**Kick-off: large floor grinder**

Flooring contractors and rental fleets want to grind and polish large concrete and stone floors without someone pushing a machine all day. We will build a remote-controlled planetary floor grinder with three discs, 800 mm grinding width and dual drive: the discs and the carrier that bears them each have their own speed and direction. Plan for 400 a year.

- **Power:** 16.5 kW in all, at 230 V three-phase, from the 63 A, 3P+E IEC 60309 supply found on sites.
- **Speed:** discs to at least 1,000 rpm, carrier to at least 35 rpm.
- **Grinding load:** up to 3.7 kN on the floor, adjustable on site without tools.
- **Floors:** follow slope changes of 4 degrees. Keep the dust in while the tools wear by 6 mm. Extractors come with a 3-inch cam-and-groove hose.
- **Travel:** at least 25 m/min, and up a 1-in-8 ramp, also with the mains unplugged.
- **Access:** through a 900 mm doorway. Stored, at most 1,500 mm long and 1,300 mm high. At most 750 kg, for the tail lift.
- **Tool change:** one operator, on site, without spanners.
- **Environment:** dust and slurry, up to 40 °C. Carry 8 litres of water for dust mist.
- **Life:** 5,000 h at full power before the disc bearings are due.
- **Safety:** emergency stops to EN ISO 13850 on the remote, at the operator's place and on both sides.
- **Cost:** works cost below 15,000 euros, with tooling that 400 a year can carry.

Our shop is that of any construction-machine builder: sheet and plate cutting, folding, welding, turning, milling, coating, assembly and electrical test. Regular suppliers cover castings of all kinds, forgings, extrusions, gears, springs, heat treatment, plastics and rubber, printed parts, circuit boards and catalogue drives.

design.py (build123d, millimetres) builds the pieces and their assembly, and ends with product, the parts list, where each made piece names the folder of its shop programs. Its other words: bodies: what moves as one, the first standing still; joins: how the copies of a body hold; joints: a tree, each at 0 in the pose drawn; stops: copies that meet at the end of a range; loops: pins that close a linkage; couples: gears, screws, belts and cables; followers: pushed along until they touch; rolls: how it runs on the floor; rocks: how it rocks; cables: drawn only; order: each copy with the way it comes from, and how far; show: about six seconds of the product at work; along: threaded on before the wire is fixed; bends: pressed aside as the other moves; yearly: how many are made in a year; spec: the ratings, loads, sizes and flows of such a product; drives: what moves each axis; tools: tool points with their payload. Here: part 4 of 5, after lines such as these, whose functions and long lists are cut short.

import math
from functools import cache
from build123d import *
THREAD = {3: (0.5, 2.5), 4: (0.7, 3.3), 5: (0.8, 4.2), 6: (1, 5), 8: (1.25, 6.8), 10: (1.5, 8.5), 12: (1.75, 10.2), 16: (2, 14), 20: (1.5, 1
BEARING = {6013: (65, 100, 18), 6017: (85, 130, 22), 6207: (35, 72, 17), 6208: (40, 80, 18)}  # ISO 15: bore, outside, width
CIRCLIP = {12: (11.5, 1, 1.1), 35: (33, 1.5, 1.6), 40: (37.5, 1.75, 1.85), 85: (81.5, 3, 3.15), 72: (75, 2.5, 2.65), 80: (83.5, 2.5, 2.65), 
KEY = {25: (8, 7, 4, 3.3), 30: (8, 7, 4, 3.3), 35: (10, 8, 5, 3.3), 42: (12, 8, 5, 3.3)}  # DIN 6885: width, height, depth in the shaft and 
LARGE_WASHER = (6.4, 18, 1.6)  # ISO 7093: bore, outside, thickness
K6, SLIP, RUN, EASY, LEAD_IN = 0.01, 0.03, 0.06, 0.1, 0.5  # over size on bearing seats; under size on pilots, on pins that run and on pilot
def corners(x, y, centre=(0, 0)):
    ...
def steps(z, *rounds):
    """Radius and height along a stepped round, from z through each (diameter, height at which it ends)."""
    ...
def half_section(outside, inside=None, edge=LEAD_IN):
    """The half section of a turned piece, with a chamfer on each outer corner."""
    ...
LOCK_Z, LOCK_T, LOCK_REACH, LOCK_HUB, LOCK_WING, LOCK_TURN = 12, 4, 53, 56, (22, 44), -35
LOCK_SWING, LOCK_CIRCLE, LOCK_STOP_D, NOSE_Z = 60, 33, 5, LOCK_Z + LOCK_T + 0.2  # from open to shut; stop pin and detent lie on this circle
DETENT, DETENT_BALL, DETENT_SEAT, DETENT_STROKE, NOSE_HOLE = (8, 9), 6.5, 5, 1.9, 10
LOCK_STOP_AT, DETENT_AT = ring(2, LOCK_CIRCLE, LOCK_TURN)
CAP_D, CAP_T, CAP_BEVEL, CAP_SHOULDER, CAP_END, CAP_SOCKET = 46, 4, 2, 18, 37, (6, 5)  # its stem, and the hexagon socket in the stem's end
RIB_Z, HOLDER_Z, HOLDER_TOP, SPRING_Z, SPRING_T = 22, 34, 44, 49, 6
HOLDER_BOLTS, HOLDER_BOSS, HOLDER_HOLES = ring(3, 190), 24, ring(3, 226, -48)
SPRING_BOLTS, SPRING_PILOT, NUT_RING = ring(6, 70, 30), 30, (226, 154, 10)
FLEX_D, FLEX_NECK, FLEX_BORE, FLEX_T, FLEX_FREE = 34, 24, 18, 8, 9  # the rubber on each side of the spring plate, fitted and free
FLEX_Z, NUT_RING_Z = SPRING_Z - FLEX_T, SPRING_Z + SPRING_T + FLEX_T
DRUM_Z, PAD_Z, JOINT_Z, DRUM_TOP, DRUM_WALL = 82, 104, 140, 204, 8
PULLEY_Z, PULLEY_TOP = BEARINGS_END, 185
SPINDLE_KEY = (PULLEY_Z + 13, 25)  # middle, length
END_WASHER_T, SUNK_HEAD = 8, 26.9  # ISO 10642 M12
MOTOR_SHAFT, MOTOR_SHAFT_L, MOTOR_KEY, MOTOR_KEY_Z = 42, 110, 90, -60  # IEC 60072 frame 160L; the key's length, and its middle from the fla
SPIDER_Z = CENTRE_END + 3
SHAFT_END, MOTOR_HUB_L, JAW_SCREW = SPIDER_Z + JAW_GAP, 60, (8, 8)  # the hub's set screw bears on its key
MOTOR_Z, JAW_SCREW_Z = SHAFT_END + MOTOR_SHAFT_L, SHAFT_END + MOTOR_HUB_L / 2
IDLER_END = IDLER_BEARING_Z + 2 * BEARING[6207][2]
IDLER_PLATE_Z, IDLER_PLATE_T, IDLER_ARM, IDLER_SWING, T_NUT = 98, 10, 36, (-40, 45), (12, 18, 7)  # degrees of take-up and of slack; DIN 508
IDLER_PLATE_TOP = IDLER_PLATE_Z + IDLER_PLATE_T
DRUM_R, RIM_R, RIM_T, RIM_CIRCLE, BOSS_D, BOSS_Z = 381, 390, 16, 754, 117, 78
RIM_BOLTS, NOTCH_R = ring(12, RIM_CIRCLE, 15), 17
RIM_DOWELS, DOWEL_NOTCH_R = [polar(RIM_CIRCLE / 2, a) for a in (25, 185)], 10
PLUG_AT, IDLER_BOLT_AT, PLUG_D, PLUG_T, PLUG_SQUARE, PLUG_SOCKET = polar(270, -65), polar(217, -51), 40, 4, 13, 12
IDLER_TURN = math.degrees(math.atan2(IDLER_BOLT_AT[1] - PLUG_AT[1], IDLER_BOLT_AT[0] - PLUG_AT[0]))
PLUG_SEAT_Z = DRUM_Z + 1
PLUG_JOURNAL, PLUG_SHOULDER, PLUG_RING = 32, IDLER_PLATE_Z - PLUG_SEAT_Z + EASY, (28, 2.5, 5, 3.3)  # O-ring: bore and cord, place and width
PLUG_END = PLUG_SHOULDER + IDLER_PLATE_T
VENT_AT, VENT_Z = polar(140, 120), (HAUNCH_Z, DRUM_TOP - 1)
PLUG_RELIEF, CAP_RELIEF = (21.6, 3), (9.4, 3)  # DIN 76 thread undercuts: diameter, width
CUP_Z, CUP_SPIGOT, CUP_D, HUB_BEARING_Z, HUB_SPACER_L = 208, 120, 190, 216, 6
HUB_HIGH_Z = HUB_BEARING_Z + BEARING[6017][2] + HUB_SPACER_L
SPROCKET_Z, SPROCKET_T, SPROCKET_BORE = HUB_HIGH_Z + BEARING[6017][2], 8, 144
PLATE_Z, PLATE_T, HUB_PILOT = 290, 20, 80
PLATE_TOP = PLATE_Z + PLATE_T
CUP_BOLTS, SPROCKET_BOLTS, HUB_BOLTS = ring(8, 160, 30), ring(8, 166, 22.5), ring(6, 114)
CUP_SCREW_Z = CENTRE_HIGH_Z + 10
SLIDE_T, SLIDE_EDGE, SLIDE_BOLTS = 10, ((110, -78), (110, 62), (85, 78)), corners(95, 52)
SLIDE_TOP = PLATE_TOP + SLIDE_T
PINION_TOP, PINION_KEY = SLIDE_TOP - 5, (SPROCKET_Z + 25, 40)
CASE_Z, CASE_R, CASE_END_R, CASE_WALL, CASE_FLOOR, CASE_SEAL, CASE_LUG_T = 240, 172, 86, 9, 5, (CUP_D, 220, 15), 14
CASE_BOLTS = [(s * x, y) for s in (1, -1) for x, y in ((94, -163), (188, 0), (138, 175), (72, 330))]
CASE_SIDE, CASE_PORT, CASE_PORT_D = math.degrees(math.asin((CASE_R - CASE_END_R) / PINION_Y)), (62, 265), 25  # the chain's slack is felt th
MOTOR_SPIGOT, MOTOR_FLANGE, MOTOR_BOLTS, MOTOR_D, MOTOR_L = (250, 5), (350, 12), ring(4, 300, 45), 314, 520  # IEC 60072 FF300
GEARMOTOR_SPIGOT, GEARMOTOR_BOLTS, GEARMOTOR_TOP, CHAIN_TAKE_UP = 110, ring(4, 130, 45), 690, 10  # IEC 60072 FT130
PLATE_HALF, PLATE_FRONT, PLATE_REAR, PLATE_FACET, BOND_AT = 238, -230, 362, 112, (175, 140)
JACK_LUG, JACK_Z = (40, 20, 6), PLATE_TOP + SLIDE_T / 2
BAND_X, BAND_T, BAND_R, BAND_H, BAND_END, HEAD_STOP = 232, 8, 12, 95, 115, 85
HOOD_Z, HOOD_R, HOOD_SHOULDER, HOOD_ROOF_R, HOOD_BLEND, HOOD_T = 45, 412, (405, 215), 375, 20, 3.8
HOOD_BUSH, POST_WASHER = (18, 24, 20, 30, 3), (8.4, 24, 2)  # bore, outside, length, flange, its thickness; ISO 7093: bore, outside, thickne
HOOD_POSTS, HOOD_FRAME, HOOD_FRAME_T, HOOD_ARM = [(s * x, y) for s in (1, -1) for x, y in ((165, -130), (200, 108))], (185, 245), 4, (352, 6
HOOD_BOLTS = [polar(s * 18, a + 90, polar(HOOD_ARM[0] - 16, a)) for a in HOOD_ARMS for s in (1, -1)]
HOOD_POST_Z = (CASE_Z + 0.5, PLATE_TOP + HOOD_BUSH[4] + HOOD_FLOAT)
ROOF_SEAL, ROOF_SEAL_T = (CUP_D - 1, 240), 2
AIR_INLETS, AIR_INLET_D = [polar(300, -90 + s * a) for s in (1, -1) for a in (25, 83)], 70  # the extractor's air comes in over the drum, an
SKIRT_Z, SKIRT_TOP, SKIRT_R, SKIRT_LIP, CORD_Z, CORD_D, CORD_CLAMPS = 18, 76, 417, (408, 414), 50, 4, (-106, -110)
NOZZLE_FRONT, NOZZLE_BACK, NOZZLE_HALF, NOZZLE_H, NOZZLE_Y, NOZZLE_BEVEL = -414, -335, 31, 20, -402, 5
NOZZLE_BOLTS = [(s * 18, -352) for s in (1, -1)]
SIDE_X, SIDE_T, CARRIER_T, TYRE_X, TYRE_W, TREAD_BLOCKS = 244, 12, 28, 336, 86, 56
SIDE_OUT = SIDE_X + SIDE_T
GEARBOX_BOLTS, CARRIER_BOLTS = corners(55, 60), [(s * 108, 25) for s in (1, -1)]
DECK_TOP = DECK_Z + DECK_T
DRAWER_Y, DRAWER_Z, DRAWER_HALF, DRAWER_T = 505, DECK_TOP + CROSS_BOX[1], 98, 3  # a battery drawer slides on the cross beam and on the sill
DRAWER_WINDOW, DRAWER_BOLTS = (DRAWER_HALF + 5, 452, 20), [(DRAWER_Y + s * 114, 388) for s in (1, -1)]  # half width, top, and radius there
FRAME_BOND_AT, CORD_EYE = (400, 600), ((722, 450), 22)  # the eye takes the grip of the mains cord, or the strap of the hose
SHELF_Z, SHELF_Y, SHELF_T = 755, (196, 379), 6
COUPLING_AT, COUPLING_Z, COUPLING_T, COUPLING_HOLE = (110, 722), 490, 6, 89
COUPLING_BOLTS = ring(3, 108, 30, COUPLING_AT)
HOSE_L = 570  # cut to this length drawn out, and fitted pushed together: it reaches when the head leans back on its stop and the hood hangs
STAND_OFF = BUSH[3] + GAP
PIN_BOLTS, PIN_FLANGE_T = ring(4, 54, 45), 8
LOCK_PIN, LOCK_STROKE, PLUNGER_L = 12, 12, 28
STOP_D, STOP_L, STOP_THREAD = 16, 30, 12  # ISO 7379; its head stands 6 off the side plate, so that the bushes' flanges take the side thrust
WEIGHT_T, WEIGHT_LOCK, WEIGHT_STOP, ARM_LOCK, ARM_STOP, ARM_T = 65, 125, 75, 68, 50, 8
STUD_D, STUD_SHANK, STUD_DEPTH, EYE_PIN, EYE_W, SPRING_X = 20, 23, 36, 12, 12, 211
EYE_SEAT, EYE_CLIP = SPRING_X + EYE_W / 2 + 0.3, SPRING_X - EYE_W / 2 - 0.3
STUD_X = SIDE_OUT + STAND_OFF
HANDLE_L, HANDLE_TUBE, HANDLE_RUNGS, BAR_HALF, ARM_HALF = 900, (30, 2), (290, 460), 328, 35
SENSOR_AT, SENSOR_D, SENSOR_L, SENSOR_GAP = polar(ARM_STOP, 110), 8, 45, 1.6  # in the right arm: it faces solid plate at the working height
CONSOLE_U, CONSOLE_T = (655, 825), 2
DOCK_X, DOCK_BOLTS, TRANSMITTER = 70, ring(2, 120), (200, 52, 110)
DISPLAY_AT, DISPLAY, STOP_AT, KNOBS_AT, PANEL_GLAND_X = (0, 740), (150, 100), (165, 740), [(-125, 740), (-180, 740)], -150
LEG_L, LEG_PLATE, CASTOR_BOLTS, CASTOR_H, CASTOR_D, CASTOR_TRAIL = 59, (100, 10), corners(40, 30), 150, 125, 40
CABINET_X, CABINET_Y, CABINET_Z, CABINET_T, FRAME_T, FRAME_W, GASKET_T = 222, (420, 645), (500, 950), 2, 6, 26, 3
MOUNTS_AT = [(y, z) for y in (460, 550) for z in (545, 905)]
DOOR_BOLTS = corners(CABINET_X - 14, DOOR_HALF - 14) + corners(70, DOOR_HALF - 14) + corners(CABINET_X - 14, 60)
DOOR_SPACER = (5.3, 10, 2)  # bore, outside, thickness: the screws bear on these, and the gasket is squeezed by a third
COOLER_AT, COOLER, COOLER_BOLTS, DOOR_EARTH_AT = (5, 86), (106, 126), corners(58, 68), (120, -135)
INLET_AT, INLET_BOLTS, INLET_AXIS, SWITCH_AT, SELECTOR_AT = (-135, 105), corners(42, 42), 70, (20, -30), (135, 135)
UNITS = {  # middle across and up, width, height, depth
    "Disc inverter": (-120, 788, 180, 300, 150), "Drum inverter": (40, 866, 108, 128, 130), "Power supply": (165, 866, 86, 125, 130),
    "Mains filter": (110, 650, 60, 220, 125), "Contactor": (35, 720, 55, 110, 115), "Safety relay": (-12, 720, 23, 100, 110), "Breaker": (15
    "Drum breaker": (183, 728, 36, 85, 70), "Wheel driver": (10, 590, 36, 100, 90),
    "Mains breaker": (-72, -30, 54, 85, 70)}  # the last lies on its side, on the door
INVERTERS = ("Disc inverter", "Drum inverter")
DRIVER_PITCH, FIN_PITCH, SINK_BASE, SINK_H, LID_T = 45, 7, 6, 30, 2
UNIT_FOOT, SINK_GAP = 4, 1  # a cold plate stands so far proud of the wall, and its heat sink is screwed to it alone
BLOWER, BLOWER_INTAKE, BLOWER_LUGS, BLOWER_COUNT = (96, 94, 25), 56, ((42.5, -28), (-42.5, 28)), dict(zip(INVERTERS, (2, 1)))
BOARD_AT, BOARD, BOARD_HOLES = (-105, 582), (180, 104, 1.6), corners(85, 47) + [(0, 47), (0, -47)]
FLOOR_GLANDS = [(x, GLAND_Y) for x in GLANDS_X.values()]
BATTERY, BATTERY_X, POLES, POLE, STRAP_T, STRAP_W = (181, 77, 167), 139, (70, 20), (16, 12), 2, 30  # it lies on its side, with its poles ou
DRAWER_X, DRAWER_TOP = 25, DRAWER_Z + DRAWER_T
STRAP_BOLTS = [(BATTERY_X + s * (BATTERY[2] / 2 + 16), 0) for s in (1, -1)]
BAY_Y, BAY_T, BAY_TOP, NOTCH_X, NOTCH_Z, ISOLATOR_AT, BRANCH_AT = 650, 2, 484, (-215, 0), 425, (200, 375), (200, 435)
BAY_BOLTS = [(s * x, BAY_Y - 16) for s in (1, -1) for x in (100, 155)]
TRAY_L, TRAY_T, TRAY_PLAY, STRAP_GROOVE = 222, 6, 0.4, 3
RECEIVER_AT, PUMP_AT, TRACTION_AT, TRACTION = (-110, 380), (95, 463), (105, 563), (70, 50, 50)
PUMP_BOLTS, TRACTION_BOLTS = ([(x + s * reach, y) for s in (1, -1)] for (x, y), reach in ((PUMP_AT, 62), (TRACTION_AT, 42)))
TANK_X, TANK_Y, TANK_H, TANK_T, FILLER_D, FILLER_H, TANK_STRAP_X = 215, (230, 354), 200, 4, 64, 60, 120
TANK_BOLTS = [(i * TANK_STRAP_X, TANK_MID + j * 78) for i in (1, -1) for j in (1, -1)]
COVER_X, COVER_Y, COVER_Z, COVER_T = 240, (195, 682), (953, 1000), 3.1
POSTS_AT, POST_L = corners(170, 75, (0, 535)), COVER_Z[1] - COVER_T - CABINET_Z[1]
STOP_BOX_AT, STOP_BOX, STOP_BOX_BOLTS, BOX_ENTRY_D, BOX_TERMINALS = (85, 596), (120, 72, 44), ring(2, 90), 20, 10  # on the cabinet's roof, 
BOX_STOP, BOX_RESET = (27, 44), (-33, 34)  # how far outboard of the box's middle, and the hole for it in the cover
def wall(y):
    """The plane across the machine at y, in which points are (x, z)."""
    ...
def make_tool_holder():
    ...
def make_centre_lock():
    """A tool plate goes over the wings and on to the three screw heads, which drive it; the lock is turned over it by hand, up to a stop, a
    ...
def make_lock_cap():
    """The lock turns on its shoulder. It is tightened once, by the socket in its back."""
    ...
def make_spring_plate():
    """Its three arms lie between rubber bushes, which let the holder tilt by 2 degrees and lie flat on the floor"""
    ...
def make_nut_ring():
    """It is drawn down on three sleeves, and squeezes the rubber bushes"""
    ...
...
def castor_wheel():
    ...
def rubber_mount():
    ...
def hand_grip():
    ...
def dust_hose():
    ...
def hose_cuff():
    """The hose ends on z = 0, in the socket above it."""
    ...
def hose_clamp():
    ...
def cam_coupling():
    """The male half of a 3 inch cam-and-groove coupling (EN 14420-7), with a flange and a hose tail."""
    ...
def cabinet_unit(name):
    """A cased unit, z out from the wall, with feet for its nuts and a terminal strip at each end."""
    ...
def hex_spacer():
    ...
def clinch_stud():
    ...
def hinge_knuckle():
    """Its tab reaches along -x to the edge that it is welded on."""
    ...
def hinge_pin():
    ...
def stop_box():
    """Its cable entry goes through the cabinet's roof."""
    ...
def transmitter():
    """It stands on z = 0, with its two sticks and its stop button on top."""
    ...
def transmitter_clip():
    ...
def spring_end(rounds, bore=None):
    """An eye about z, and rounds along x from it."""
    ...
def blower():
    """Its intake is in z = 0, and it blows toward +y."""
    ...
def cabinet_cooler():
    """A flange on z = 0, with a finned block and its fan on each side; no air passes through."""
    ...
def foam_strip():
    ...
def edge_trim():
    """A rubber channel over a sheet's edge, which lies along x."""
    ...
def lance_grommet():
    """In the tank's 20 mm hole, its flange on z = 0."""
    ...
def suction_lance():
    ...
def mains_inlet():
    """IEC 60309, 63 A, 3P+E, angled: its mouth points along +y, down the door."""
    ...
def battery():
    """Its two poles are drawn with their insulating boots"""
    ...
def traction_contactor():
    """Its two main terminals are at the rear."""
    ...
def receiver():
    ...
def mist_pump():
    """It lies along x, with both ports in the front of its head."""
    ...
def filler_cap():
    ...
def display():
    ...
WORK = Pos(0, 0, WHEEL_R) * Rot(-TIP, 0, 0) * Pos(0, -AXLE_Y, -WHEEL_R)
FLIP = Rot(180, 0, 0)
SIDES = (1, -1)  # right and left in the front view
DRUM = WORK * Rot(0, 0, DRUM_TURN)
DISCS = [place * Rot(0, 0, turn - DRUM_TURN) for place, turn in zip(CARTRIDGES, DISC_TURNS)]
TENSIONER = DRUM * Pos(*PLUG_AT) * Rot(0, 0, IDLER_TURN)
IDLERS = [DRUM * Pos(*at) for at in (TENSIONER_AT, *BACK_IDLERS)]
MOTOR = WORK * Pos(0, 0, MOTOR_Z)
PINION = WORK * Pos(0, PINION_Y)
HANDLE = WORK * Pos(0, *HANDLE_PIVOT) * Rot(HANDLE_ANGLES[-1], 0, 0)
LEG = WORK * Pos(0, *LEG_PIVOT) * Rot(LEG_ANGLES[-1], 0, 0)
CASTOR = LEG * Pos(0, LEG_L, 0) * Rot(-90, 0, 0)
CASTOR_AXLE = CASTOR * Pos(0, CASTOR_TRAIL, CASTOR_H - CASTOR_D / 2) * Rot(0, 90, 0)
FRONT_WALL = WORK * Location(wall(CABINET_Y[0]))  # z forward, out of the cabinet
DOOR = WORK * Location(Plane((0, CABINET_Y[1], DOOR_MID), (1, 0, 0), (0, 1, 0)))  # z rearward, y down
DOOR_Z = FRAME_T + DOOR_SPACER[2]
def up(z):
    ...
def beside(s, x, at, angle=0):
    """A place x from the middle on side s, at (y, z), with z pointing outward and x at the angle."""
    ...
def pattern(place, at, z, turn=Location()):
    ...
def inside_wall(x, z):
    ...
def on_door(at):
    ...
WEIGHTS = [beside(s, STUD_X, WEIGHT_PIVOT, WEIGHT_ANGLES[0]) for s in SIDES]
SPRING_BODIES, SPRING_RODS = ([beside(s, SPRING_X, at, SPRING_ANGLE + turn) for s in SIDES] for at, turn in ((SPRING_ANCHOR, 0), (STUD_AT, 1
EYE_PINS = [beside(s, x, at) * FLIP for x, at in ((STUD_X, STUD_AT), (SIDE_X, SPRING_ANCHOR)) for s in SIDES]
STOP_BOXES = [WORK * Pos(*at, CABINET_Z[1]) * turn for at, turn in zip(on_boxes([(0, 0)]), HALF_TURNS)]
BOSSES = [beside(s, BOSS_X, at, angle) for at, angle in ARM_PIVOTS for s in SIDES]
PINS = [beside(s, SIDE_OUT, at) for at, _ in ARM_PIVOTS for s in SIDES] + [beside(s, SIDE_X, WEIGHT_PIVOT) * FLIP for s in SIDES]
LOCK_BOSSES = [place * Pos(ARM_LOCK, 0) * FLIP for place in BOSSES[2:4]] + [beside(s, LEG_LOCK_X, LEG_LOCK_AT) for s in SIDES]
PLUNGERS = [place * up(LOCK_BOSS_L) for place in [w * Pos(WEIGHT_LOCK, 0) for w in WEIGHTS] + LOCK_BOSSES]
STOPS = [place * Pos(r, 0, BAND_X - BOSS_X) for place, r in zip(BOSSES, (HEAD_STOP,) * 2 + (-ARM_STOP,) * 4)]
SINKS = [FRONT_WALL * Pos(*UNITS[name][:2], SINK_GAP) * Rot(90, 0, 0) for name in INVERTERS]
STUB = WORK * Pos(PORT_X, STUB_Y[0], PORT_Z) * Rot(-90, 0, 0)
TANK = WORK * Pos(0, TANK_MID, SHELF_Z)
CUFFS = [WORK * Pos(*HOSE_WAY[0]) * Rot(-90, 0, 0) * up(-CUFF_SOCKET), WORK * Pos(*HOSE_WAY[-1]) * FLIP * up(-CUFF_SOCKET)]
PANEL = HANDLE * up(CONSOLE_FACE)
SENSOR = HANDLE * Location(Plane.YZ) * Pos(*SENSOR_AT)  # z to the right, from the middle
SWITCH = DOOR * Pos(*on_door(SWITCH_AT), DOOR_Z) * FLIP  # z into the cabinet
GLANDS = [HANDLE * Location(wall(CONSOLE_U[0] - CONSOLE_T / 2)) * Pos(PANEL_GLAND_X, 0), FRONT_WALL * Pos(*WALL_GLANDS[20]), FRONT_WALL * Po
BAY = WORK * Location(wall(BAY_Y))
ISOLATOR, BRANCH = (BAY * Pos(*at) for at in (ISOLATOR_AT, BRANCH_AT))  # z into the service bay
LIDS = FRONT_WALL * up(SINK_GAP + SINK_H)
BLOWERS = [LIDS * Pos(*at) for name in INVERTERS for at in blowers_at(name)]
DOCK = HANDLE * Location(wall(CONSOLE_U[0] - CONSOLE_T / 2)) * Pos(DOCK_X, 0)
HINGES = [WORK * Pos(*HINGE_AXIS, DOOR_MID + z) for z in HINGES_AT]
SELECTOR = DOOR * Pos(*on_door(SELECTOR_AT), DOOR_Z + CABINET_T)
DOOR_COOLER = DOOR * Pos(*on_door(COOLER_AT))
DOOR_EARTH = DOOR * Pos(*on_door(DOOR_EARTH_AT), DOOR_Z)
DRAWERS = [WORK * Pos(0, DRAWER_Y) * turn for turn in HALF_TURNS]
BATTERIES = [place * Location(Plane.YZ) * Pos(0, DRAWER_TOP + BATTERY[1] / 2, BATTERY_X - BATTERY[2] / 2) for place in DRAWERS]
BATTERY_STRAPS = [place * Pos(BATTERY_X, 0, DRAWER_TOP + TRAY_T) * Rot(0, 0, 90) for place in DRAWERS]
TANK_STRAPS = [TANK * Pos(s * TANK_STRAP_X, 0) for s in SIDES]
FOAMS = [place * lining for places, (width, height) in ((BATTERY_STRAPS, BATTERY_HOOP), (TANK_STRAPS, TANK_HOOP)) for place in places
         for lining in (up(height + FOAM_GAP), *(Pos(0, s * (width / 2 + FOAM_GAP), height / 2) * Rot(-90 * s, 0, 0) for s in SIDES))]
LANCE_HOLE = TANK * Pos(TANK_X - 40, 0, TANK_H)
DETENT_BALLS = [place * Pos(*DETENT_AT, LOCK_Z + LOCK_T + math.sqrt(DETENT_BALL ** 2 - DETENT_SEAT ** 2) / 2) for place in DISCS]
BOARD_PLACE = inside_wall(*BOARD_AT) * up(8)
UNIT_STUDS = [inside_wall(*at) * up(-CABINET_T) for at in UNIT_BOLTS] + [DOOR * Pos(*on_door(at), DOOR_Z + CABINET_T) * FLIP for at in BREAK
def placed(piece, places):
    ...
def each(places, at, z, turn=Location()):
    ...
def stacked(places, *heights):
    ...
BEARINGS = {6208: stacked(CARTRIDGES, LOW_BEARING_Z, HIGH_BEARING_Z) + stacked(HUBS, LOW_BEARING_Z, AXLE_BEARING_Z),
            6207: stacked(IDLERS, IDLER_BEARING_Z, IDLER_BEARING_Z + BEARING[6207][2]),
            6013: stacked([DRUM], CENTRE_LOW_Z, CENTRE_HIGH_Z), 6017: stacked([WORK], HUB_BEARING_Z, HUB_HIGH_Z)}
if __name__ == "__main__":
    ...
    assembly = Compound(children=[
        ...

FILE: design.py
        *placed(parallel_key(35, SPINDLE_KEY[1]), stacked(DISCS, SPINDLE_KEY[0])),  # Spindle key
        *placed(make_disc_pulley(), DISCS),  # Disc pulley
        *placed(make_end_washer(), stacked(DISCS, PULLEY_TOP) + stacked(WEIGHTS, WEIGHT_T + STAND_OFF)),  # End washer
        *placed(sunk_screw(12, 30), stacked(DISCS, PULLEY_TOP + END_WASHER_T) + stacked(WEIGHTS, WEIGHT_T + STAND_OFF + END_WASHER_T)),  # End screw
        *placed(make_spring_plate(), stacked(DISCS, SPRING_Z)),  # Spring plate
        *placed(cap_screw(8, 16), each(DISCS, SPRING_BOLTS, SPRING_Z, FLIP)),  # Spring plate screw
        *placed(flex_bush(), [spot for place in each(DISCS, HOLDER_BOLTS, SPRING_Z) for spot in (place * FLIP, place * up(SPRING_T))]),  # Flex bush
        *placed(washer(10.5, FLEX_BORE, NUT_RING_Z - FLEX_Z), each(DISCS, HOLDER_BOLTS, FLEX_Z)),  # Flex sleeve
        *placed(make_tool_holder(), DISCS),  # Tool holder
        *placed(cap_screw(10, 50), each(DISCS, HOLDER_BOLTS, RIB_Z, FLIP)),  # Holder screw
        *placed(make_nut_ring(), stacked(DISCS, NUT_RING_Z)),  # Nut ring
        *placed(make_centre_lock(), [place * Rot(0, 0, LOCK_TURN) * up(LOCK_Z) for place in DISCS]),  # Centre lock
        *placed(make_lock_cap(), DISCS),  # Lock cap
        *placed(plain_round(half_section(steps(0, (LOCK_STOP_D, 12)))), each(DISCS, [LOCK_STOP_AT], LOCK_Z + 0.5)),  # Lock stop
        *placed(detent_body(), each(DISCS, [DETENT_AT], NOSE_Z)),  # Detent body
        *placed(ball(DETENT_BALL), DETENT_BALLS),  # Detent ball
        DRUM * make_lower_drum(),  # Lower drum-1
        DRUM * make_upper_drum(),  # Upper drum-1
        *placed(cap_screw(8, 30), pattern(DRUM, RIM_BOLTS, JOINT_Z - RIM_T + 1, FLIP)),  # Rim screw
        *placed(plain_round(half_section(steps(0, (8, 24)), edge=0.8)), pattern(DRUM, RIM_DOWELS, JOINT_Z - 14)),  # Rim dowel
        DRUM * Pos(*PLUG_AT, PLUG_SEAT_Z - EASY) * make_plug(),  # Plug-1
        DRUM * Pos(*PLUG_AT, PLUG_SEAT_Z + PLUG_RING[2] + PLUG_RING[3] / 2) * o_ring(*PLUG_RING[:2]),  # Plug seal-1
        DRUM * Pos(*VENT_AT, VENT_Z[1]) * threaded_fitting(10, 12, 17, 4, 0),  # Vent-1
        TENSIONER * up(IDLER_PLATE_Z) * make_idler_plate(),  # Idler plate-1
        IDLERS[0] * make_idler_axle(),  # Idler axle-1
        *placed(make_idler_shaft(), IDLERS[1:]),  # Idler shaft
        DRUM * Pos(*IDLER_BOLT_AT, PLUG_SEAT_Z - 2) * washer(10.5, 20, 2),  # Idler washer-1
        DRUM * Pos(*IDLER_BOLT_AT, PLUG_SEAT_Z - 2) * FLIP * cap_screw(10, 35),  # Idler bolt-1
        DRUM * Pos(*IDLER_BOLT_AT, IDLER_PLATE_TOP) * Rot(0, 0, IDLER_TURN) * t_nut(),  # Idler nut-1
        *placed(make_idler(), IDLERS),  # Idler
        *placed(bearing_outer(6207), BEARINGS[6207]),  # Idler bearing outer
        *placed(bearing_inner(6207), BEARINGS[6207]),  # Idler bearing inner
        *placed(circlip(72), stacked(IDLERS, IDLER_END)),  # Idler circlip
        *placed(circlip(35), stacked(IDLERS, IDLER_END)),  # Idler axle circlip
        DRUM * make_belt(),  # Belt-1
        WORK * make_centre_pulley(),  # Centre pulley-1
        *placed(bearing_outer(6013), BEARINGS[6013]),  # Centre bearing outer
        *placed(bearing_inner(6013), BEARINGS[6013]),  # Centre bearing inner
        DRUM * make_bearing_cup(),  # Bearing cup-1
        *placed(cap_screw(10, 30), pattern(DRUM, CUP_BOLTS, CUP_SCREW_Z, FLIP)),  # Cup screw
        WORK * make_hub(),  # Hub-1
        *placed(cap_screw(10, 25), pattern(WORK, HUB_BOLTS, PLATE_TOP - MOTOR_SPIGOT[1])),  # Hub screw
        *placed(bearing_outer(6017), BEARINGS[6017]),  # Drum bearing outer
        *placed(bearing_inner(6017), BEARINGS[6017]),  # Drum bearing inner
        WORK * up(HUB_HIGH_Z - HUB_SPACER_L) * make_hub_spacer(),  # Hub spacer-1
        WORK * up(HUB_HIGH_Z - HUB_SPACER_L) * make_cup_spacer(),  # Cup spacer-1
        WORK * up(HUB_BEARING_Z - CIRCLIP[85][1]) * circlip(85),  # Hub circlip-1
        WORK * up(SPROCKET_Z) * circlip(130),  # Cup circlip-1
        DRUM * up(SPROCKET_Z) * make_drum_sprocket(),  # Drum sprocket-1
        *placed(cap_screw(8, 20), pattern(DRUM, SPROCKET_BOLTS, SPROCKET_Z + SPROCKET_T)),  # Sprocket screw
        PINION * Rot(0, 0, 90) * make_drive_sprocket(),  # Drive sprocket-1
        PINION * Rot(0, 0, 90) * up(PINION_KEY[0]) * parallel_key(25, PINION_KEY[1]),  # Sprocket key-1
        PINION * up(SPROCKET_Z - 4) * washer(8.4, 32, 4),  # Sprocket washer-1
        PINION * up(SPROCKET_Z - 4) * FLIP * hex_bolt(8, 20),  # Sprocket bolt-1
        WORK * make_chain(),  # Chain-1
        WORK * make_chain_case(),  # Chain case-1
        WORK * up(CASE_Z) * shaft_seal(*CASE_SEAL),  # Cup seal-1
        WORK * Location(CASE_WALL_PLANE) * Pos(*CASE_PORT) * blanking_plug(),  # Case plug-1
        *placed(cap_screw(8, 25), pattern(WORK, CASE_BOLTS, PLATE_Z - CASE_LUG_T, FLIP)),  # Case screw
        WORK * make_motor_plate(),  # Motor plate-1
        *placed(button_screw(6, 12), [WORK * Pos(*BOND_AT, PLATE_TOP), beside(1, SIDE_X, FRAME_BOND_AT) * FLIP]),  # Bonding screw
        WORK * make_motor_bracket(),  # Motor bracket-1
        WORK * make_motor_ring(),  # Motor ring-1
        MOTOR * main_motor_stator(),  # Disc motor stator-1
        MOTOR * main_motor_rotor(),  # Disc motor rotor-1
        MOTOR * up(MOTOR_KEY_Z) * parallel_key(MOTOR_SHAFT, MOTOR_KEY),  # Motor key-1
        WORK * make_motor_hub(),  # Motor hub-1
        WORK * Pos(MOTOR_SHAFT / 2 + KEY[MOTOR_SHAFT][1] - KEY[MOTOR_SHAFT][2] + JAW_SCREW[1], 0, JAW_SCREW_Z) * Rot(0, 90, 0) * set_screw(*JAW_SCREW),  # Jaw screw-1
        WORK * up(SPIDER_Z) * jaw_spider(),  # Jaw spider-1
        *placed(hex_bolt(16, 55), pattern(MOTOR, MOTOR_BOLTS, MOTOR_FLANGE[1])),  # Motor screw
        PINION * gearmotor_case(),  # Drum motor stator-1
        PINION * gearmotor_rotor(),  # Drum motor rotor-1
        PINION * Rot(0, 0, 90) * gearmotor_output(),  # Drum motor output-1
        PINION * make_motor_slide(),  # Motor slide-1
        *placed(cap_screw(8, 25), pattern(PINION, GEARMOTOR_BOLTS, PLATE_TOP, FLIP)),  # Drum motor bolt
        *placed(hex_bolt(10, 25), pattern(PINION, SLIDE_BOLTS, SLIDE_TOP)),  # Slide bolt
        WORK * Location(wall(PLATE_REAR)) * Pos(0, PLATE_TOP) * make_jack_lug(),  # Jack lug-1
        WORK * Location(wall(PLATE_REAR)) * Pos(0, JACK_Z) * FLIP * cap_screw(6, 35),  # Jack screw-1
        WORK * make_hood(),  # Hood-1
        WORK * up(CASE_Z - HOOD_T - ROOF_SEAL_T) * make_roof_seal(),  # Roof seal-1
        *placed(air_inlet(), pattern(WORK, AIR_INLETS, CASE_Z)),  # Air inlet

        *placed(washer(*LARGE_WASHER), pattern(WORK, HOOD_BOLTS + NOZZLE_BOLTS, CASE_Z - HOOD_T, FLIP) + pattern(WORK, POSTS_AT, COVER_Z[1])),  # Large washer
        WORK * make_hood_frame(),  # Hood frame-1
        *placed(make_hood_post(), pattern(WORK, HOOD_POSTS, 0)),  # Hood post
        *placed(hood_bush(), pattern(WORK, HOOD_POSTS, PLATE_TOP)),  # Hood bush
        *placed(washer(*POST_WASHER), pattern(WORK, HOOD_POSTS, HOOD_POST_Z[1]) + pattern(WORK, HOOD_POSTS, CASE_Z, FLIP)),  # Post washer
        *placed(button_screw(8, 16), pattern(WORK, HOOD_POSTS, CASE_Z - POST_WASHER[2], FLIP) + pattern(WORK, HOOD_POSTS, HOOD_POST_Z[1] + POST_WASHER[2])),  # Post screw
        *placed(button_screw(6, 12), pattern(WORK, HOOD_BOLTS, CASE_Z - HOOD_T - LARGE_WASHER[2], FLIP)),  # Hood screw
        *placed(button_screw(6, 16), pattern(WORK, NOZZLE_BOLTS, CASE_Z - HOOD_T - LARGE_WASHER[2], FLIP)),  # Nozzle screw
        WORK * make_baffle(),  # Baffle-1
        STUB * make_hose_stub(),  # Hose stub-1
        WORK * make_skirt(),  # Skirt-1
        WORK * make_skirt_cord(),  # Skirt cord-1
        *placed(make_cord_clamp(), [WORK * Rot(0, 0, a) * Pos(SKIRT_R + 0.05, 0, CORD_Z) * turn for a, turn in zip(CORD_CLAMPS, (Location(), FLIP))]),  # Cord clamp
        WORK * make_nozzle_holder(),  # Nozzle holder-1
        WORK * Pos(0, NOZZLE_Y, CASE_Z) * FLIP * threaded_fitting(10, 8, 19, 7, 2, 5),  # Mist nozzle-1
        WORK * Pos(0, NOZZLE_Y, CASE_Z + NOZZLE_H) * threaded_fitting(10, 8, 12, 6, 4),  # Water fitting-1
        WORK * dust_hose(),  # Dust hose-1
        *placed(hose_cuff(), CUFFS),  # Hose cuff
        *placed(hose_clamp(), [place * up(-14) * Rot(0, 0, turn) for place, turn in zip(CUFFS, (-90, 0))]),  # Hose clamp
        WORK * Pos(*COUPLING_AT, COUPLING_Z + COUPLING_T) * cam_coupling(),  # Dust coupling-1
        *placed(button_screw(6, 12), pattern(WORK, COUPLING_BOLTS, COUPLING_Z + COUPLING_T + 6)),  # Coupling screw
        *placed(make_pivot_boss(), BOSSES),  # Pivot boss
        *placed(flanged_bush(), BOSSES + [place * turn for place in WEIGHTS for turn in (FLIP, up(WEIGHT_T))]),  # Bush
        *placed(make_pivot_pin(), PINS[:6]),  # Pivot pin
        *placed(make_weight_pin(), PINS[6:]),  # Weight pin
        *placed(cap_screw(8, 20), each(PINS, PIN_BOLTS, PIN_FLANGE_T)),  # Pin screw
        *placed(stop_screw(), STOPS),  # Stop screw
        *placed(thin_nut(STOP_THREAD, 18, 6), [place * up(-t) * FLIP for place, t in zip(STOPS, (BAND_T,) * 2 + (ARM_T,) * 4)]),  # Stop nut
        *placed(make_weight(), WEIGHTS),  # Weight
        *placed(make_spring_stud(), EYE_PINS[:2]),  # Spring stud
        *placed(make_spring_anchor(), EYE_PINS[2:]),  # Spring anchor
        *placed(spring_end([(28, 170)], (14.1, 140)), SPRING_BODIES),  # Gas spring body
        *placed(spring_end([(14, 190)]), SPRING_RODS),  # Gas spring rod
        *placed(circlip(EYE_PIN), stacked(EYE_PINS[:2], STUD_X - EYE_CLIP) + stacked(EYE_PINS[2:], SIDE_X - EYE_CLIP)),  # Eye circlip
        *placed(make_lock_boss(), LOCK_BOSSES),  # Lock boss
        *placed(plunger_body(), PLUNGERS),  # Plunger body
        *placed(plunger_pin(), PLUNGERS),  # Plunger pin
        *placed(make_handle_arm(), [HANDLE * Location(Plane.YZ.offset(x)) for x in (BAND_X - ARM_T, -BAND_X)]),  # Handle arm
        *placed(make_handle_rung(), [HANDLE * Pos(0, u, 0) * Rot(0, 90, 0) for u in HANDLE_RUNGS]),  # Handle rung
        HANDLE * Pos(0, HANDLE_L, 0) * Rot(0, 90, 0) * make_handlebar(),  # Handlebar-1
        *placed(hand_grip(), [HANDLE * Pos(s * BAR_HALF, HANDLE_L, 0) * Rot(0, s * 90, 0) for s in SIDES]),  # Grip
        HANDLE * make_console(),  # Console-1
        SENSOR * up(SIDE_X - SENSOR_GAP) * plain_round(half_section(steps(-SENSOR_L, (SENSOR_D, 0)))),  # Handle sensor-1
        SENSOR * up(BAND_X - ARM_T) * FLIP * thin_nut(SENSOR_D, 13, 4),  # Sensor nut-1
        HANDLE * Pos(*DISPLAY_AT, CONSOLE_FACE) * display(),  # Display-1
        *placed(button_screw(5, 10), pattern(HANDLE, CONSOLE_BOLTS, CONSOLE_FACE - CONSOLE_T, FLIP)),  # Display screw
        PANEL * Pos(*STOP_AT) * panel_part((30, 12), (20, 18), (40, 34)),  # Stop button-1
        *placed(panel_part((30, 5), (24, 24)), pattern(PANEL, KNOBS_AT, 0)),  # Speed knob
        *placed(thin_nut(22, 27), pattern(PANEL, [STOP_AT, *KNOBS_AT], -CONSOLE_T, FLIP) + [SWITCH * up(-CABINET_T) * FLIP, ISOLATOR * up(-BAY_T) * FLIP, SELECTOR * up(-CABINET_T) * FLIP, BRANCH * up(-BAY_T) * FLIP]),  # Panel nut
        DOCK * transmitter_clip(),  # Transmitter clip-1
        *placed(button_screw(5, 10), pattern(DOCK, DOCK_BOLTS, -CONSOLE_T, FLIP)),  # Clip screw
        DOCK * up(10) * transmitter(),  # Transmitter-1
        *placed(stop_box(), STOP_BOXES),  # Stop box
        *placed(plain_round(half_section(steps(0, (30, 12), (20, 18), (40, 34)))), each(STOP_BOXES, [(BOX_STOP[0], 0)], STOP_BOX[2])),  # Side stop button
        *placed(plain_round(half_section(steps(0, (30, 8), (22, 11)))), each(STOP_BOXES, [(BOX_RESET[0], 0)], STOP_BOX[2])),  # Reset button
        *placed(button_screw(5, 16), each(STOP_BOXES, STOP_BOX_BOLTS, -FRAME_T, FLIP)),  # Stop box screw
        *placed(make_leg_arm(), [LEG * Location(Plane.YZ.offset(x)) for x in (BAND_X - ARM_T, -BAND_X)]),  # Leg arm
        CASTOR * up(-LEG_PLATE[1]) * make_castor_plate(),  # Castor plate-1
        CASTOR * castor_top(),  # Castor top-1
        CASTOR * castor_fork(),  # Castor fork-1
        CASTOR_AXLE * castor_wheel(),  # Castor wheel-1
        *placed(hex_bolt(8, 16), pattern(CASTOR, CASTOR_BOLTS, 4)),  # Castor bolt
        WORK * make_cabinet_shell(),  # Cabinet shell-1
        WORK * up(CABINET_Z[0]) * make_cabinet_floor(),  # Cabinet floor-1
        WORK * up(CABINET_Z[1] - FRAME_T) * make_cabinet_roof(),  # Cabinet roof-1
        DOOR * make_door_frame(),  # Door frame-1
        DOOR * up(FRAME_T) * make_door_gasket(),  # Door gasket-1
        *placed(washer(*DOOR_SPACER), pattern(DOOR, DOOR_BOLTS, FRAME_T)),  # Door spacer
        DOOR * up(DOOR_Z + CABINET_T) * FLIP * make_door(),  # Door-1
        *placed(button_screw(5, 10), pattern(DOOR, DOOR_BOLTS, DOOR_Z + CABINET_T)),  # Door screw
        *placed(hinge_knuckle(), HINGES + [place * FLIP for place in HINGES]),  # Hinge knuckle
        *placed(hinge_pin(), HINGES),  # Hinge pin
        SELECTOR * panel_part((30, 8), (12, 22)),  # Selector-1
        DOOR * Pos(*on_door(INLET_AT), DOOR_Z + CABINET_T) * mains_inlet(),  # Mains inlet-1
        *placed(button_screw(5, 10), pattern(DOOR * Pos(*on_door(INLET_AT)), INLET_BOLTS, DOOR_Z, FLIP)),  # Inlet screw
        SWITCH * panel_part((60, 60)),  # Main switch-1
        SWITCH * FLIP * up(24) * switch_handle(),  # Switch handle-1
        DOOR * Pos(*on_door(UNITS["Mains breaker"]), DOOR_Z) * FLIP * Rot(0, 0, 90) * cabinet_unit("Mains breaker"),  # Mains breaker-1
        DOOR_COOLER * up(DOOR_Z + CABINET_T) * cabinet_cooler(),  # Cabinet cooler-1
        *placed(button_screw(5, 10), pattern(DOOR_COOLER, COOLER_BOLTS, DOOR_Z, FLIP)),  # Cooler screw
        *placed(rubber_mount(), [beside(s, CABINET_X, at) for s in SIDES for at in MOUNTS_AT]),  # Rubber mount
        *placed(button_screw(6, 10), [beside(s, CABINET_X - CABINET_T, at) * FLIP for s in SIDES for at in MOUNTS_AT]),  # Inner mount screw
        *placed(button_screw(6, 20), [beside(s, SIDE_OUT, at) for s in SIDES for at in MOUNTS_AT]),  # Outer mount screw
        inside_wall(*UNITS["Disc inverter"][:2]) * cabinet_unit("Disc inverter"),  # Disc inverter-1
        inside_wall(*UNITS["Drum inverter"][:2]) * cabinet_unit("Drum inverter"),  # Drum inverter-1
        inside_wall(*UNITS["Power supply"][:2]) * cabinet_unit("Power supply"),  # Power supply-1
        inside_wall(*UNITS["Mains filter"][:2]) * cabinet_unit("Mains filter"),  # Mains filter-1
        inside_wall(*UNITS["Contactor"][:2]) * cabinet_unit("Contactor"),  # Contactor-1
        inside_wall(*UNITS["Safety relay"][:2]) * cabinet_unit("Safety relay"),  # Safety relay-1
        inside_wall(*UNITS["Breaker"][:2]) * cabinet_unit("Breaker"),  # Breaker-1
        inside_wall(*UNITS["Drum breaker"][:2]) * cabinet_unit("Drum breaker"),  # Drum breaker-1
        *placed(cabinet_unit("Wheel driver"), [inside_wall(x, z) for _, x, z in UNIT_PLACES[-2:]]),  # Wheel driver
        SINKS[0] * make_heat_sink(),  # Heat sink-1
        SINKS[1] * make_small_heat_sink(),  # Small heat sink-1
        *placed(hex_spacer(), pattern(FRONT_WALL, SINK_BOLTS, SINK_GAP + SINK_BASE)),  # Lid spacer
        LIDS * make_sink_lid(),  # Sink lid-1
        LIDS * make_small_sink_lid(),  # Small sink lid-1
        *placed(button_screw(5, 10), pattern(LIDS, SINK_BOLTS, LID_T)),  # Heat sink screw
        *placed(clinch_stud(), UNIT_STUDS),  # Unit stud
        *placed(thin_nut(5, 8, 4.7), stacked(UNIT_STUDS, CABINET_T + UNIT_FOOT)),  # Unit nut
        *placed(blower(), BLOWERS),  # Blower
        *placed(button_screw(5, 12), each(BLOWERS, BLOWER_LUGS, LID_T)),  # Blower screw
        *placed(tube(4.2, 0.6, 0, 10), [inside_wall(*at) * up(-CABINET_T) for at in STANDOFFS_AT]),  # Standoff
        BOARD_PLACE * make_main_board(),  # Main board-1
        *placed(button_screw(3, 6), pattern(BOARD_PLACE, BOARD_HOLES, BOARD[2])),  # Board screw
        *placed(button_screw(6, 16), [FRONT_WALL * Pos(*EARTH_AT), DOOR_EARTH * up(CABINET_T)]),  # Earth stud
        *placed(lock_nut(6), [inside_wall(*EARTH_AT), DOOR_EARTH * FLIP]),  # Earth nut
        GLANDS[2] * threaded_fitting(32, 11, 36, 8, 21, 22),  # Large gland-1
        GLANDS[2] * up(-CABINET_T) * FLIP * thin_nut(32, 41),  # Large gland nut-1
        *placed(threaded_fitting(20, 9, 24, 6, 12, 16), GLANDS[:2] + pattern(WORK, FLOOR_GLANDS, CABINET_Z[0], FLIP)),  # Cable gland
        *placed(thin_nut(20, 26), [place * up(-CABINET_T) * FLIP for place in GLANDS[:2]]),  # Gland nut
        *placed(make_battery_drawer(), DRAWERS),  # Battery drawer
        *placed(button_screw(8, 12), [beside(s, SIDE_OUT + DRAWER_T, at) for s in SIDES for at in DRAWER_BOLTS]),  # Drawer screw
        *placed(make_battery_tray(), stacked(DRAWERS, DRAWER_TOP)),  # Battery tray
        *placed(battery(), BATTERIES),  # Battery
        *placed(make_battery_strap(), BATTERY_STRAPS),  # Battery strap
        *placed(button_screw(6, 10), each(DRAWERS, STRAP_BOLTS, DRAWER_TOP + TRAY_T + STRAP_T)),  # Strap screw
        *placed(foam_strip(), FOAMS),  # Foam strip
        WORK * make_bay_panel(),  # Bay panel-1
        *placed(button_screw(6, 10), pattern(WORK, BAY_BOLTS, DECK_TOP + BAY_T)),  # Bay screw
        WORK * Pos(sum(NOTCH_X) / 2, BAY_Y + BAY_T / 2, NOTCH_Z) * edge_trim(),  # Edge trim-1
        ISOLATOR * panel_part((60, 40)),  # Battery isolator-1
        ISOLATOR * FLIP * up(24) * switch_handle(),  # Isolator handle-1
        BRANCH * panel_part((36, 44)),  # Branch breaker-1
        WORK * Pos(*TRACTION_AT, DECK_TOP) * traction_contactor(),  # Traction contactor-1
        *placed(button_screw(5, 10), pattern(WORK, TRACTION_BOLTS, DECK_TOP + UNIT_FOOT)),  # Contactor screw
        BAY * Pos(*RECEIVER_AT, -BAY_T) * FLIP * receiver(),  # Receiver-1
        *placed(button_screw(5, 10), pattern(BAY, RECEIVER_BOLTS, 0)),  # Receiver screw
        WORK * Pos(*PUMP_AT, DECK_TOP) * mist_pump(),  # Mist pump-1
        *placed(button_screw(5, 10), pattern(WORK, PUMP_BOLTS, DECK_TOP + 4)),  # Pump screw
        TANK * make_tank(),  # Tank-1
        TANK * up(TANK_H + FILLER_H) * filler_cap(),  # Filler cap-1
        LANCE_HOLE * lance_grommet(),  # Lance grommet-1
        LANCE_HOLE * suction_lance(),  # Suction lance-1
        *placed(make_tank_strap(), TANK_STRAPS),  # Tank strap
        *placed(button_screw(6, 10), pattern(WORK, TANK_BOLTS, SHELF_Z + STRAP_T)),  # Tank screw
        WORK * make_top_cover(),  # Top cover-1
        *placed(make_cover_post(), pattern(WORK, POSTS_AT, CABINET_Z[1])),  # Cover post
        *placed(cap_screw(6, 60), pattern(WORK, POSTS_AT, COVER_Z[1] + LARGE_WASHER[2])),  # Cover screw
    ])


# ================================================================ the product
def copies(name, first=1, last=None):
    return [f"{name}-{k}" for k in range(first, (last or first) + 1)]


def batch(name, k, size):
    """The k-th set of so many copies."""
    return copies(name, (k - 1) * size + 1, k * size)


def one(*names):
    return [f"{name}-1" for name in names]


def spot(place, x=0, y=0, z=0):
    return [round(v, 4) for v in (place * Pos(x, y, z)).position]


def way(place, x=0, y=0, z=0):
    return [round(v, 6) for v in (place * Pos(x, y, z)).position - place.position]


UP, DOWN, REAR, FRONT = way(WORK, z=1), way(WORK, z=-1), way(WORK, y=1), way(WORK, y=-1)
OUT, IN = [[s, 0, 0] for s in SIDES], [[-s, 0, 0] for s in SIDES]
SIDE_NAMES = ("right", "left")


def put(names, direction=None, travel=120, **more):
    return {"put": [names] if isinstance(names, str) else names, **({"from": direction, "travel": travel} if direction else {}), **more}


def group(name, *steps_):
    return {"group": name, "steps": list(steps_)}


def bearing(name, k):
    return [f"{name} bearing outer-{k}", f"{name} bearing inner-{k}"]


def made(material, finish, *names, **more):
    return {name: {"folder": name.lower().replace(" ", "_"), "material": material, "finish": finish, **more} for name in names}


def bought(name, *names, **more):
    return {piece: {"bought": name, **more} for piece in names}


def thread(d, start, end, male=False, at=((0, 0),)):
    return [{"male": male, "d": d, "pitch": THREAD[d][0], "from": [x, y, start], "to": [x, y, end]} for x, y in at]


def fitting(name, piece, d, length, finish, material, grams):
    return bought(name, piece, finish=finish, material=material, grams=grams, threads=thread(d, 0, -length, True))


def ball_bearing(name, number, grams, play=" C3"):
    bore, outside, width = BEARING[number]
    title = f"ball bearing {number}-2RS{play}, {bore} x {outside} x {width}"
    return bought(title, f"{name} bearing outer", finish="steel", grams=round(0.7 * grams)) | bought(title, f"{name} bearing inner", finish="steel", grams=round(0.3 * grams))


def cased(name, title, grams):
    return bought(title, name, finish="grey plastic", grams=grams, **({"threads": thread(5, -CABINET_T - SINK_GAP, 9, at=sink_bolts(name))} if name in INVERTERS else {}))


S235, C45, A356, STAINLESS = "mild steel S235", "steel C45", "aluminium A356", "stainless steel 304"
FRAME_PAINT, HOOD_GREY, PALE = "#26272a paint", "#55565b plastic", "#a4a7ac paint"
DISC_MOTOR = "induction motor 15 kW 230 V 3~ 4-pole, IEC frame 160L with FF300 flange and 42 x 110 shaft, with thermistors"
DRUM_MOTOR = "induction motor 1.5 kW 230 V 3~ 4-pole with planetary gearbox 10:1, with thermistors"
WHEEL_MOTOR = "brushless motor 24 V 400 W 3000 rpm with Hall sensors and holding brake, on a parallel-shaft gearbox 112:1 with freewheel pin"
WHEEL, PLUNGER, CASTOR_UNIT = "wheel 340 x 86 with foam-filled tyre", "spring index plunger M20 x 1.5, pin 12, stroke 12, with rest position", "swivel castor 125 mm, 300 kg"
GAS_SPRING, DETENT_UNIT = "gas spring 14/28, 1500 N, stroke 100, oil-damped, with 12 mm eyes", "press-fit spring plunger 8 x 9 with 6.5 mm ball, 24 to 31 N"
STOP_UNIT = "control box 24 V with emergency stop button (two break contacts) and reset button (one make contact)"
SWITCH_UNIT, ISOLATOR_UNIT, NECK = "main switch 3-pole 63 A 250 V", "battery isolator with 80 A circuit breaker, 24 V", thread(22, 0, -12, True)
PIECES = {
    **made(S235, FRAME_PAINT, "Side plate", "Deck", "Cross beam", "Top tube", "Tank shelf", "Coupling bracket", "Foot pad", "Pivot boss", "Handle arm", "Handle rung", "Handlebar", "Console",
           "Leg arm", "Castor plate", "Motor plate", "Motor bracket", "Bay panel", "Lock boss", "Sink lid", "Small sink lid", "Hood frame", "Jack lug", "Battery drawer", "Battery tray"),
    **made(S235, "zinc steel", "Centre lock", "Nut ring", "Idler axle", "Battery strap", "Tank strap", "End washer", "Hood post", "Motor slide"),
    **made("structural steel S355", "zinc steel", "Idler plate", "Spring plate"), **made("structural steel S355", FRAME_PAINT, "Spring anchor"),
    **made(C45, "steel", "Cartridge", "Wheel cartridge", "Bearing spacer", "Axle spacer", "Centre pulley", "Motor hub", "Idler", "Idler shaft", "Bearing cup", "Hub", "Hub spacer", "Cup spacer", "Drive sprocket"),
    **made("wear steel 450 HB", "steel", "Drum sprocket"),
    **made("alloy steel 42CrMo4", "zinc steel", "Wheel axle", "Pivot pin", "Weight pin", "Spring stud"), **made("alloy steel 42CrMo4", "steel", "Spindle"),
    **made("cast iron", "steel", "Disc pulley"),
    **made("cast iron", "#35363a paint", "Weight", "Wheel carrier"),
    **made(A356, "#85848a paint", "Lower drum", "Upper drum", "Chain case"),
    **made(A356, "#505155 paint", "Tool holder"),
    **made("stainless steel 303", "chrome", "Lock cap", threads=thread(12, NOSE_Z + CAP_RELIEF[1], CAP_END, True)),
    **made("stainless steel 303", "stainless steel", "Plug", threads=thread(24, PLUG_SHOULDER + PLUG_RELIEF[1], PLUG_END, True)),
    **made(STAINLESS, "stainless steel", "Cabinet shell", "Cabinet floor", "Cabinet roof", "Door frame", "Door"),
    **made("aluminium 6061-T6", "black paint", "Nozzle holder"),
    **made("aluminium 6061-T6", "aluminium", "Cover post", "Motor ring"),
    **made("aluminium 6063-T6", "aluminium", "Heat sink", "Small heat sink"),
    **made("ABS", HOOD_GREY, "Hood", "Baffle", "Hose stub", "Top cover"),
    **made("rubber EPDM", "#7b7c82 rubber", "Skirt"),
    **made("foam", "black rubber", "Door gasket"), **made("rubber NBR", "black rubber", "Roof seal"),
    **made("HDPE", "white plastic", "Tank"),
    **made("FR4", "green plastic", "Main board"),
    **bought(DISC_MOTOR, "Disc motor stator", finish="#35363a paint", grams=82000), **bought(DISC_MOTOR, "Disc motor rotor", finish="steel", grams=38000),
    **bought(DRUM_MOTOR, "Drum motor stator", finish="#35363a paint", grams=21000, threads=thread(8, SLIDE_TOP, SLIDE_TOP + 16, at=GEARMOTOR_BOLTS)),
    **bought(DRUM_MOTOR, "Drum motor rotor", finish="steel", grams=5500),
    **bought(DRUM_MOTOR, "Drum motor output", finish="steel", grams=2500, threads=thread(8, SPROCKET_Z + 1, SPROCKET_Z + 20)),
    **bought(WHEEL_MOTOR, "Wheel gearbox", finish=PALE, grams=4200, threads=thread(10, 0, 22, at=GEARBOX_BOLTS)), **bought(WHEEL_MOTOR, "Wheel gearbox output", finish="steel", grams=1200),
    **bought(WHEEL_MOTOR, "Wheel motor stator", finish="black paint", grams=1250), **bought(WHEEL_MOTOR, "Wheel motor rotor", finish="steel", grams=500),
    **bought(WHEEL_MOTOR, "Wheel motor flange", finish="aluminium", grams=190), **bought(WHEEL_MOTOR, "Wheel motor cap", finish="aluminium", grams=60),
    **bought(WHEEL_MOTOR, "Wheel motor plate", finish="aluminium", grams=10), **bought(WHEEL_MOTOR, "Freewheel pin", finish="chrome", grams=12),
    **bought(WHEEL, "Tyre", finish="#62666d rubber", material="rubber", grams=5200), **bought(WHEEL, "Wheel rim", finish=PALE, grams=1800),
    **ball_bearing("Spindle", 6208, 370), **ball_bearing("Idler", 6207, 290), **ball_bearing("Centre", 6013, 440), **ball_bearing("Drum", 6017, 890, ""),
    **{name: {"bought": f"circlip {standard}", "finish": "blackened steel", "material": "spring steel"} for name, standard in (
        ("Axle circlip", "DIN 471 40 x 1.75"), ("Idler axle circlip", "DIN 471 35 x 1.5"), ("Hub circlip", "DIN 471 85 x 3"), ("Eye circlip", "DIN 471 12 x 1"),
        ("Cartridge circlip", "DIN 472 80 x 2.5"), ("Idler circlip", "DIN 472 72 x 2.5"), ("Cup circlip", "DIN 472 130 x 4"))},
    **{name: {"bought": f"parallel key DIN 6885 A {size}", "finish": "steel", "material": C45} for name, size in (
        ("Axle key", "8 x 7 x 32"), ("Spindle key", "10 x 8 x 25"), ("Sprocket key", "8 x 7 x 40"), ("Motor key", "12 x 8 x 90"))},
    **bought("shaft seal DIN 3760 45 x 75 x 8", "Spindle seal", finish="black rubber", material="rubber NBR"),
    **bought("shaft seal DIN 3760 190 x 220 x 15", "Cup seal", finish="black rubber", material="rubber NBR"),
    **bought("V-ribbed belt ISO 9982, 18 PK 3110 (effective length 3,110 mm), aramid cord", "Belt", finish="black rubber", material="rubber", grams=1000),
    **bought("spider for a jaw coupling of size 28, 98 Shore A, 160 N m", "Jaw spider", finish="#c0281e rubber", material="TPU"),
    **bought("T-slot nut DIN 508 M10 x 12", "Idler nut", finish="blackened steel", material=C45, threads=thread(10, -T_NUT[2], T_NUT[2])),
    **bought("rubber bush 34 x 9 with collar, 45 Shore A", "Flex bush", finish="black rubber", material="rubber NR"),
    **bought("spacer 10.5 x 18 x 22", "Flex sleeve", finish="zinc steel", material=S235),

    **bought(DETENT_UNIT, "Detent body", "Detent ball", finish="stainless steel", material=STAINLESS),
    **bought("flanged plastic plain bush 18 x 24 x 23", "Hood bush", finish="black plastic", material="POM"),
    **bought(GAS_SPRING, "Gas spring body", finish="black paint", grams=420), **bought(GAS_SPRING, "Gas spring rod", finish="chrome", grams=260),
    **bought("weld-on hinge knuckle 12 x 30", "Hinge knuckle", finish="stainless steel", material=STAINLESS), **bought("headed pin ISO 2341 6 x 60", "Hinge pin", finish="stainless steel", material=STAINLESS),
    **bought("self-lubricating roller chain ISO 606 10B-1, 72 links", "Chain", finish="blackened steel", grams=1050),
    **bought("flanged bronze bush 30 x 36 x 30", "Bush", finish="bronze", material="phosphor bronze"),
    **bought(PLUNGER, "Plunger body", finish="blackened steel", grams=70, threads=thread(20, 0, -PLUNGER_L, True)), **bought(PLUNGER, "Plunger pin", finish="black plastic", material=C45, grams=55),
    **bought(CASTOR_UNIT, "Castor top", "Castor fork", finish="zinc steel", grams=600), **bought(CASTOR_UNIT, "Castor wheel", finish="#62666d plastic", grams=700),
    **fitting("shoulder screw ISO 7379 16 x 30, M12", "Stop screw", STOP_THREAD, 18, "blackened steel", "alloy steel 42CrMo4", 98),
    **fitting("rubber buffer 36 x 25 with M8 stud", "Rubber foot", 8, 10, "black rubber", "rubber NR", 50),
    **fitting("flat membrane vent M10", "Vent", 10, 12, "chrome", STAINLESS, 20),
    **fitting("deflector mist nozzle M10 with anti-drip valve, spraying ahead", "Mist nozzle", 10, 8, "chrome", "brass C360", 15),
    **fitting("push-in fitting M10 for 6 mm tube", "Water fitting", 10, 8, "chrome", "brass C360", 12),
    **fitting("cable gland M20 x 1.5", "Cable gland", 20, 9, "black plastic", "PA6", 12), **fitting("cable gland M32 x 1.5", "Large gland", 32, 11, "black plastic", "PA6", 30),
    **{name: {"bought": f"thin lock nut M{d} x 1.5", "finish": "black plastic", "material": "PA6", "threads": thread(d, 0, 5)} for name, d in (("Gland nut", 20), ("Panel nut", 22), ("Large gland nut", 32))},
    **bought("rubber mount 30 x 22, M6 at both ends", "Rubber mount", finish="black rubber", grams=35, threads=thread(6, 0, 9.5) + thread(6, 22, 12.5)),
    **bought("handlebar grip 30 x 97", "Grip", finish="black rubber", material="rubber"),
    **bought("elastic cord 4 mm", "Skirt cord", finish="black rubber", material="rubber"),
    **bought("rope clip for 4 mm cord", "Cord clamp", finish="zinc steel", grams=14),
    **bought(f"spiral suction hose 76 mm, compressible 3:1, inside bend radius 60, {HOSE_L} long drawn out", "Dust hose", finish="black rubber", material="TPU", flexible=True, grams=450),
    **bought("hose cuff 76 mm", "Hose cuff", finish="black rubber", material="rubber"),
    **bought("worm-drive hose clamp 70-90", "Hose clamp", finish="stainless steel", grams=35),
    **bought("cam-and-groove coupling 3 inch, male, flanged, with hose tail", "Dust coupling", finish="aluminium", grams=700),
    **cased("Disc inverter", "cold-plate frequency inverter 15 kW 230 V 60 A with DC choke, DC link terminals and safe torque off", 7500), **cased("Drum inverter", "cold-plate inverter 1.5 kW 230 V 8 A, fed with 325 V DC, with precharge and safe torque off", 1500),
    **cased("Power supply", "DC UPS power supply 230 V to 24 V 20 A, with lead battery charger limited to 6 A and deep-discharge cut-off", 1600), **cased("Mains filter", "EMC filter 3-phase 250 V 75 A", 2700),
    **cased("Contactor", "contactor 3-pole 65 A, coil 24 V", 900), **cased("Safety relay", "two-channel safety relay 24 V", 200), **cased("Breaker", "circuit breaker 2-pole 5 A 250 V", 130),
    **cased("Drum breaker", "DC circuit breaker 2-pole 10 A 440 V", 250), **cased("Mains breaker", "circuit breaker 3-pole 63 A 250 V", 390),
    **cased("Wheel driver", "brushless motor driver 24 V 40 A with CAN, two-channel safe torque off, and a brake output fed from its motor supply", 400),
    **cased("Traction contactor", "sealed DC contactor 24 V 100 A with mirror contact, coil 24 V", 350),
    **bought("push-to-reset panel circuit breaker 22 mm, 24 V 20 A", "Branch breaker", finish="black plastic", grams=60, threads=NECK),
    **bought("radial blower 24 V 20 W, IP68", "Blower", finish="black plastic", grams=170, threads=thread(5, 0, -12, at=BLOWER_LUGS)),
    **bought("sealed air-to-air heat-pipe cabinet cooler 6 W/K, fans 24 V 12 W", "Cabinet cooler", finish="aluminium", grams=1600, threads=thread(5, 0, 9, at=COOLER_BOLTS)),
    **bought("angled appliance inlet IEC 60309 63 A 250 V 3P+E", "Mains inlet", finish="#2b4f9e plastic", grams=850, threads=thread(5, 0, 11, at=INLET_BOLTS)),
    **bought(SWITCH_UNIT, "Main switch", finish="black plastic", grams=280, threads=NECK), **bought(SWITCH_UNIT, "Switch handle", finish="#c0281e plastic", grams=30),
    **bought(ISOLATOR_UNIT, "Battery isolator", finish="black plastic", grams=220, threads=NECK), **bought(ISOLATOR_UNIT, "Isolator handle", finish="#c0281e plastic", grams=30),
    **bought("emergency stop button 22 mm, two break contacts, 24 V", "Stop button", finish="#c0281e plastic", grams=90, threads=NECK),
    **bought(STOP_UNIT, "Stop box", finish="#e0b81c plastic", grams=220, threads=thread(5, 0, 12, at=STOP_BOX_BOLTS)), **bought(STOP_UNIT, "Side stop button", finish="#c0281e plastic", grams=60),
    **bought("key selector 22 mm, hand or radio, three contacts, 24 V", "Selector", finish="black plastic", grams=80, threads=NECK),
    **bought(STOP_UNIT, "Reset button", finish="#2b4f9e plastic", grams=30),
    **bought("radio transmitter with two sticks, stop button and its own battery", "Transmitter", finish="#35363a plastic", grams=1100),
    **bought("spring clip for the transmitter", "Transmitter clip", finish="black plastic", material="PA6", threads=thread(5, 0, 10, at=DOCK_BOLTS)),
    **bought("speed potentiometer 22 mm, 10 kohm", "Speed knob", finish="black plastic", grams=50, threads=NECK),
    **bought("inductive sensor M8 x 1, 45 long, for flush mounting, range 4 mm, 24 V, make contact", "Handle sensor", finish="stainless steel", grams=20, threads=[thread(SENSOR_D, 0, -SENSOR_L, True)[0] | {"pitch": 1}]),
    **bought("thin nut M8 x 1", "Sensor nut", finish="stainless steel", material=STAINLESS, threads=[thread(SENSOR_D, 0, 4)[0] | {"pitch": 1}]),
    **bought("operator display 24 V with CAN and keys", "Display", finish="black plastic", grams=400, threads=thread(5, 0, 11, at=corners(DISPLAY[0] / 2 - 8, DISPLAY[1] / 2 - 8))),
    **bought("radio receiver 24 V with CAN and stop contacts", "Receiver", finish="black plastic", grams=350, threads=thread(5, 0, 12, at=[(45, 0), (-45, 0)])),
    **bought("sealed AGM lead battery 12 V 22 Ah", "Battery", finish="black plastic", grams=6500),
    **bought("diaphragm pump 24 V 15 W 6 bar", "Mist pump", finish="black plastic", grams=550),
    **bought("push-on filler cap 64 mm with inward vent valve", "Filler cap", finish="black rubber", material="TPE"),
    **bought("suction lance with level switch 24 V", "Suction lance", finish="black plastic", material="PP"),
    **{name: {"bought": title, "finish": "black rubber", "material": material} for name, title, material in (
        ("Lance grommet", "tank grommet 14 x 20", "rubber EPDM"), ("Edge trim", "edge trim for 2 mm sheet", "rubber EPDM"), ("Case plug", "blanking plug 25 mm", "rubber NBR"),
        ("Air inlet", "push-in vent grille 70 mm", "rubber EPDM"), ("Foam strip", "self-adhesive foam strip 30 x 5", "foam"))},
    **bought("ISO4762 M6x60", "Cover screw"), **bought("ISO4762 M8x16", "Spring plate screw"), **bought("ISO4762 M8x20", "Cartridge screw", "Sprocket screw", "Pin screw"), **bought("ISO4035 M12", "Stop nut"),
    **bought("ISO4762 M8x30", "Rim screw", finish="zinc steel"), **bought("ISO4762 M8x25", "Case screw", "Drum motor bolt"), **bought("ISO4762 M10x25", "Hub screw"), **bought("ISO4762 M10x30", "Carrier screw", "Cup screw"),
    **bought("ISO4762 M10x35", "Idler bolt", finish="zinc steel"), **bought("ISO4762 M10x50", "Holder screw", finish="zinc steel"), **bought("ISO4762 M10x50", "Gearbox screw"), **bought("ISO4017 M16x55", "Motor screw"),
    **bought("ISO4017 M8x16", "Castor bolt"), **bought("ISO4017 M8x20", "Sprocket bolt"), **bought("ISO4017 M10x25", "Slide bolt"),
    **bought("ISO4017 M10x20", "Wheel bolt"), **bought("ISO10642 M12x30", "End screw"), **bought("ISO4762 M6x35", "Jack screw"), **bought("ISO7089 M10", "Idler washer", finish="zinc steel"),
    **bought("ISO7380 M3x6", "Board screw"), **bought("ISO7380 M5x12", "Blower screw"), **bought("ISO7380 M5x16", "Stop box screw"), **bought("ISO7380 M8x12", "Drawer screw"), **bought("ISO7380 M8x16", "Post screw"),
    **bought("ISO7380 M5x10", "Display screw", "Door screw", "Inlet screw", "Heat sink screw", "Receiver screw", "Pump screw", "Clip screw", "Cooler screw", "Contactor screw"),
    **bought("ISO7380 M6x10", "Inner mount screw", "Tank screw", "Bay screw", "Strap screw"), **bought("ISO7380 M6x12", "Coupling screw", "Bonding screw", "Hood screw"), **bought("ISO7380 M6x16", "Nozzle screw", "Earth stud"), **bought("ISO7380 M6x20", "Outer mount screw"),
    **bought("ISO7040 M6", "Earth nut"), **bought("ISO2338 8x24", "Rim dowel"), **bought("STANDOFF M3x10", "Standoff"),
    **bought("STUD M5x12", "Unit stud"), **bought("ISO4032 M5", "Unit nut"), **bought("ISO2338 5x12", "Lock stop"), **bought("ORING 28x2.5", "Plug seal"), **bought("ISO4026 M8x8", "Jaw screw"),
    **bought("washer ISO 7093 8.4 x 24 x 2", "Post washer", finish="zinc steel", material=S235),
    **bought("thick washer 8.4 x 32 x 4", "Sprocket washer", finish="zinc steel", material=S235), **bought("washer ISO 7093 6.4 x 18 x 1.6", "Large washer", finish="zinc steel", material=S235),
    **bought("spacer 5.3 x 10 x 2", "Door spacer", finish="stainless steel", material=STAINLESS),
    **bought("hexagon spacer M5 x 24, male and female", "Lid spacer", finish="zinc steel", material=S235, threads=thread(5, 0, -14, True) + thread(5, 24, 14)),
}
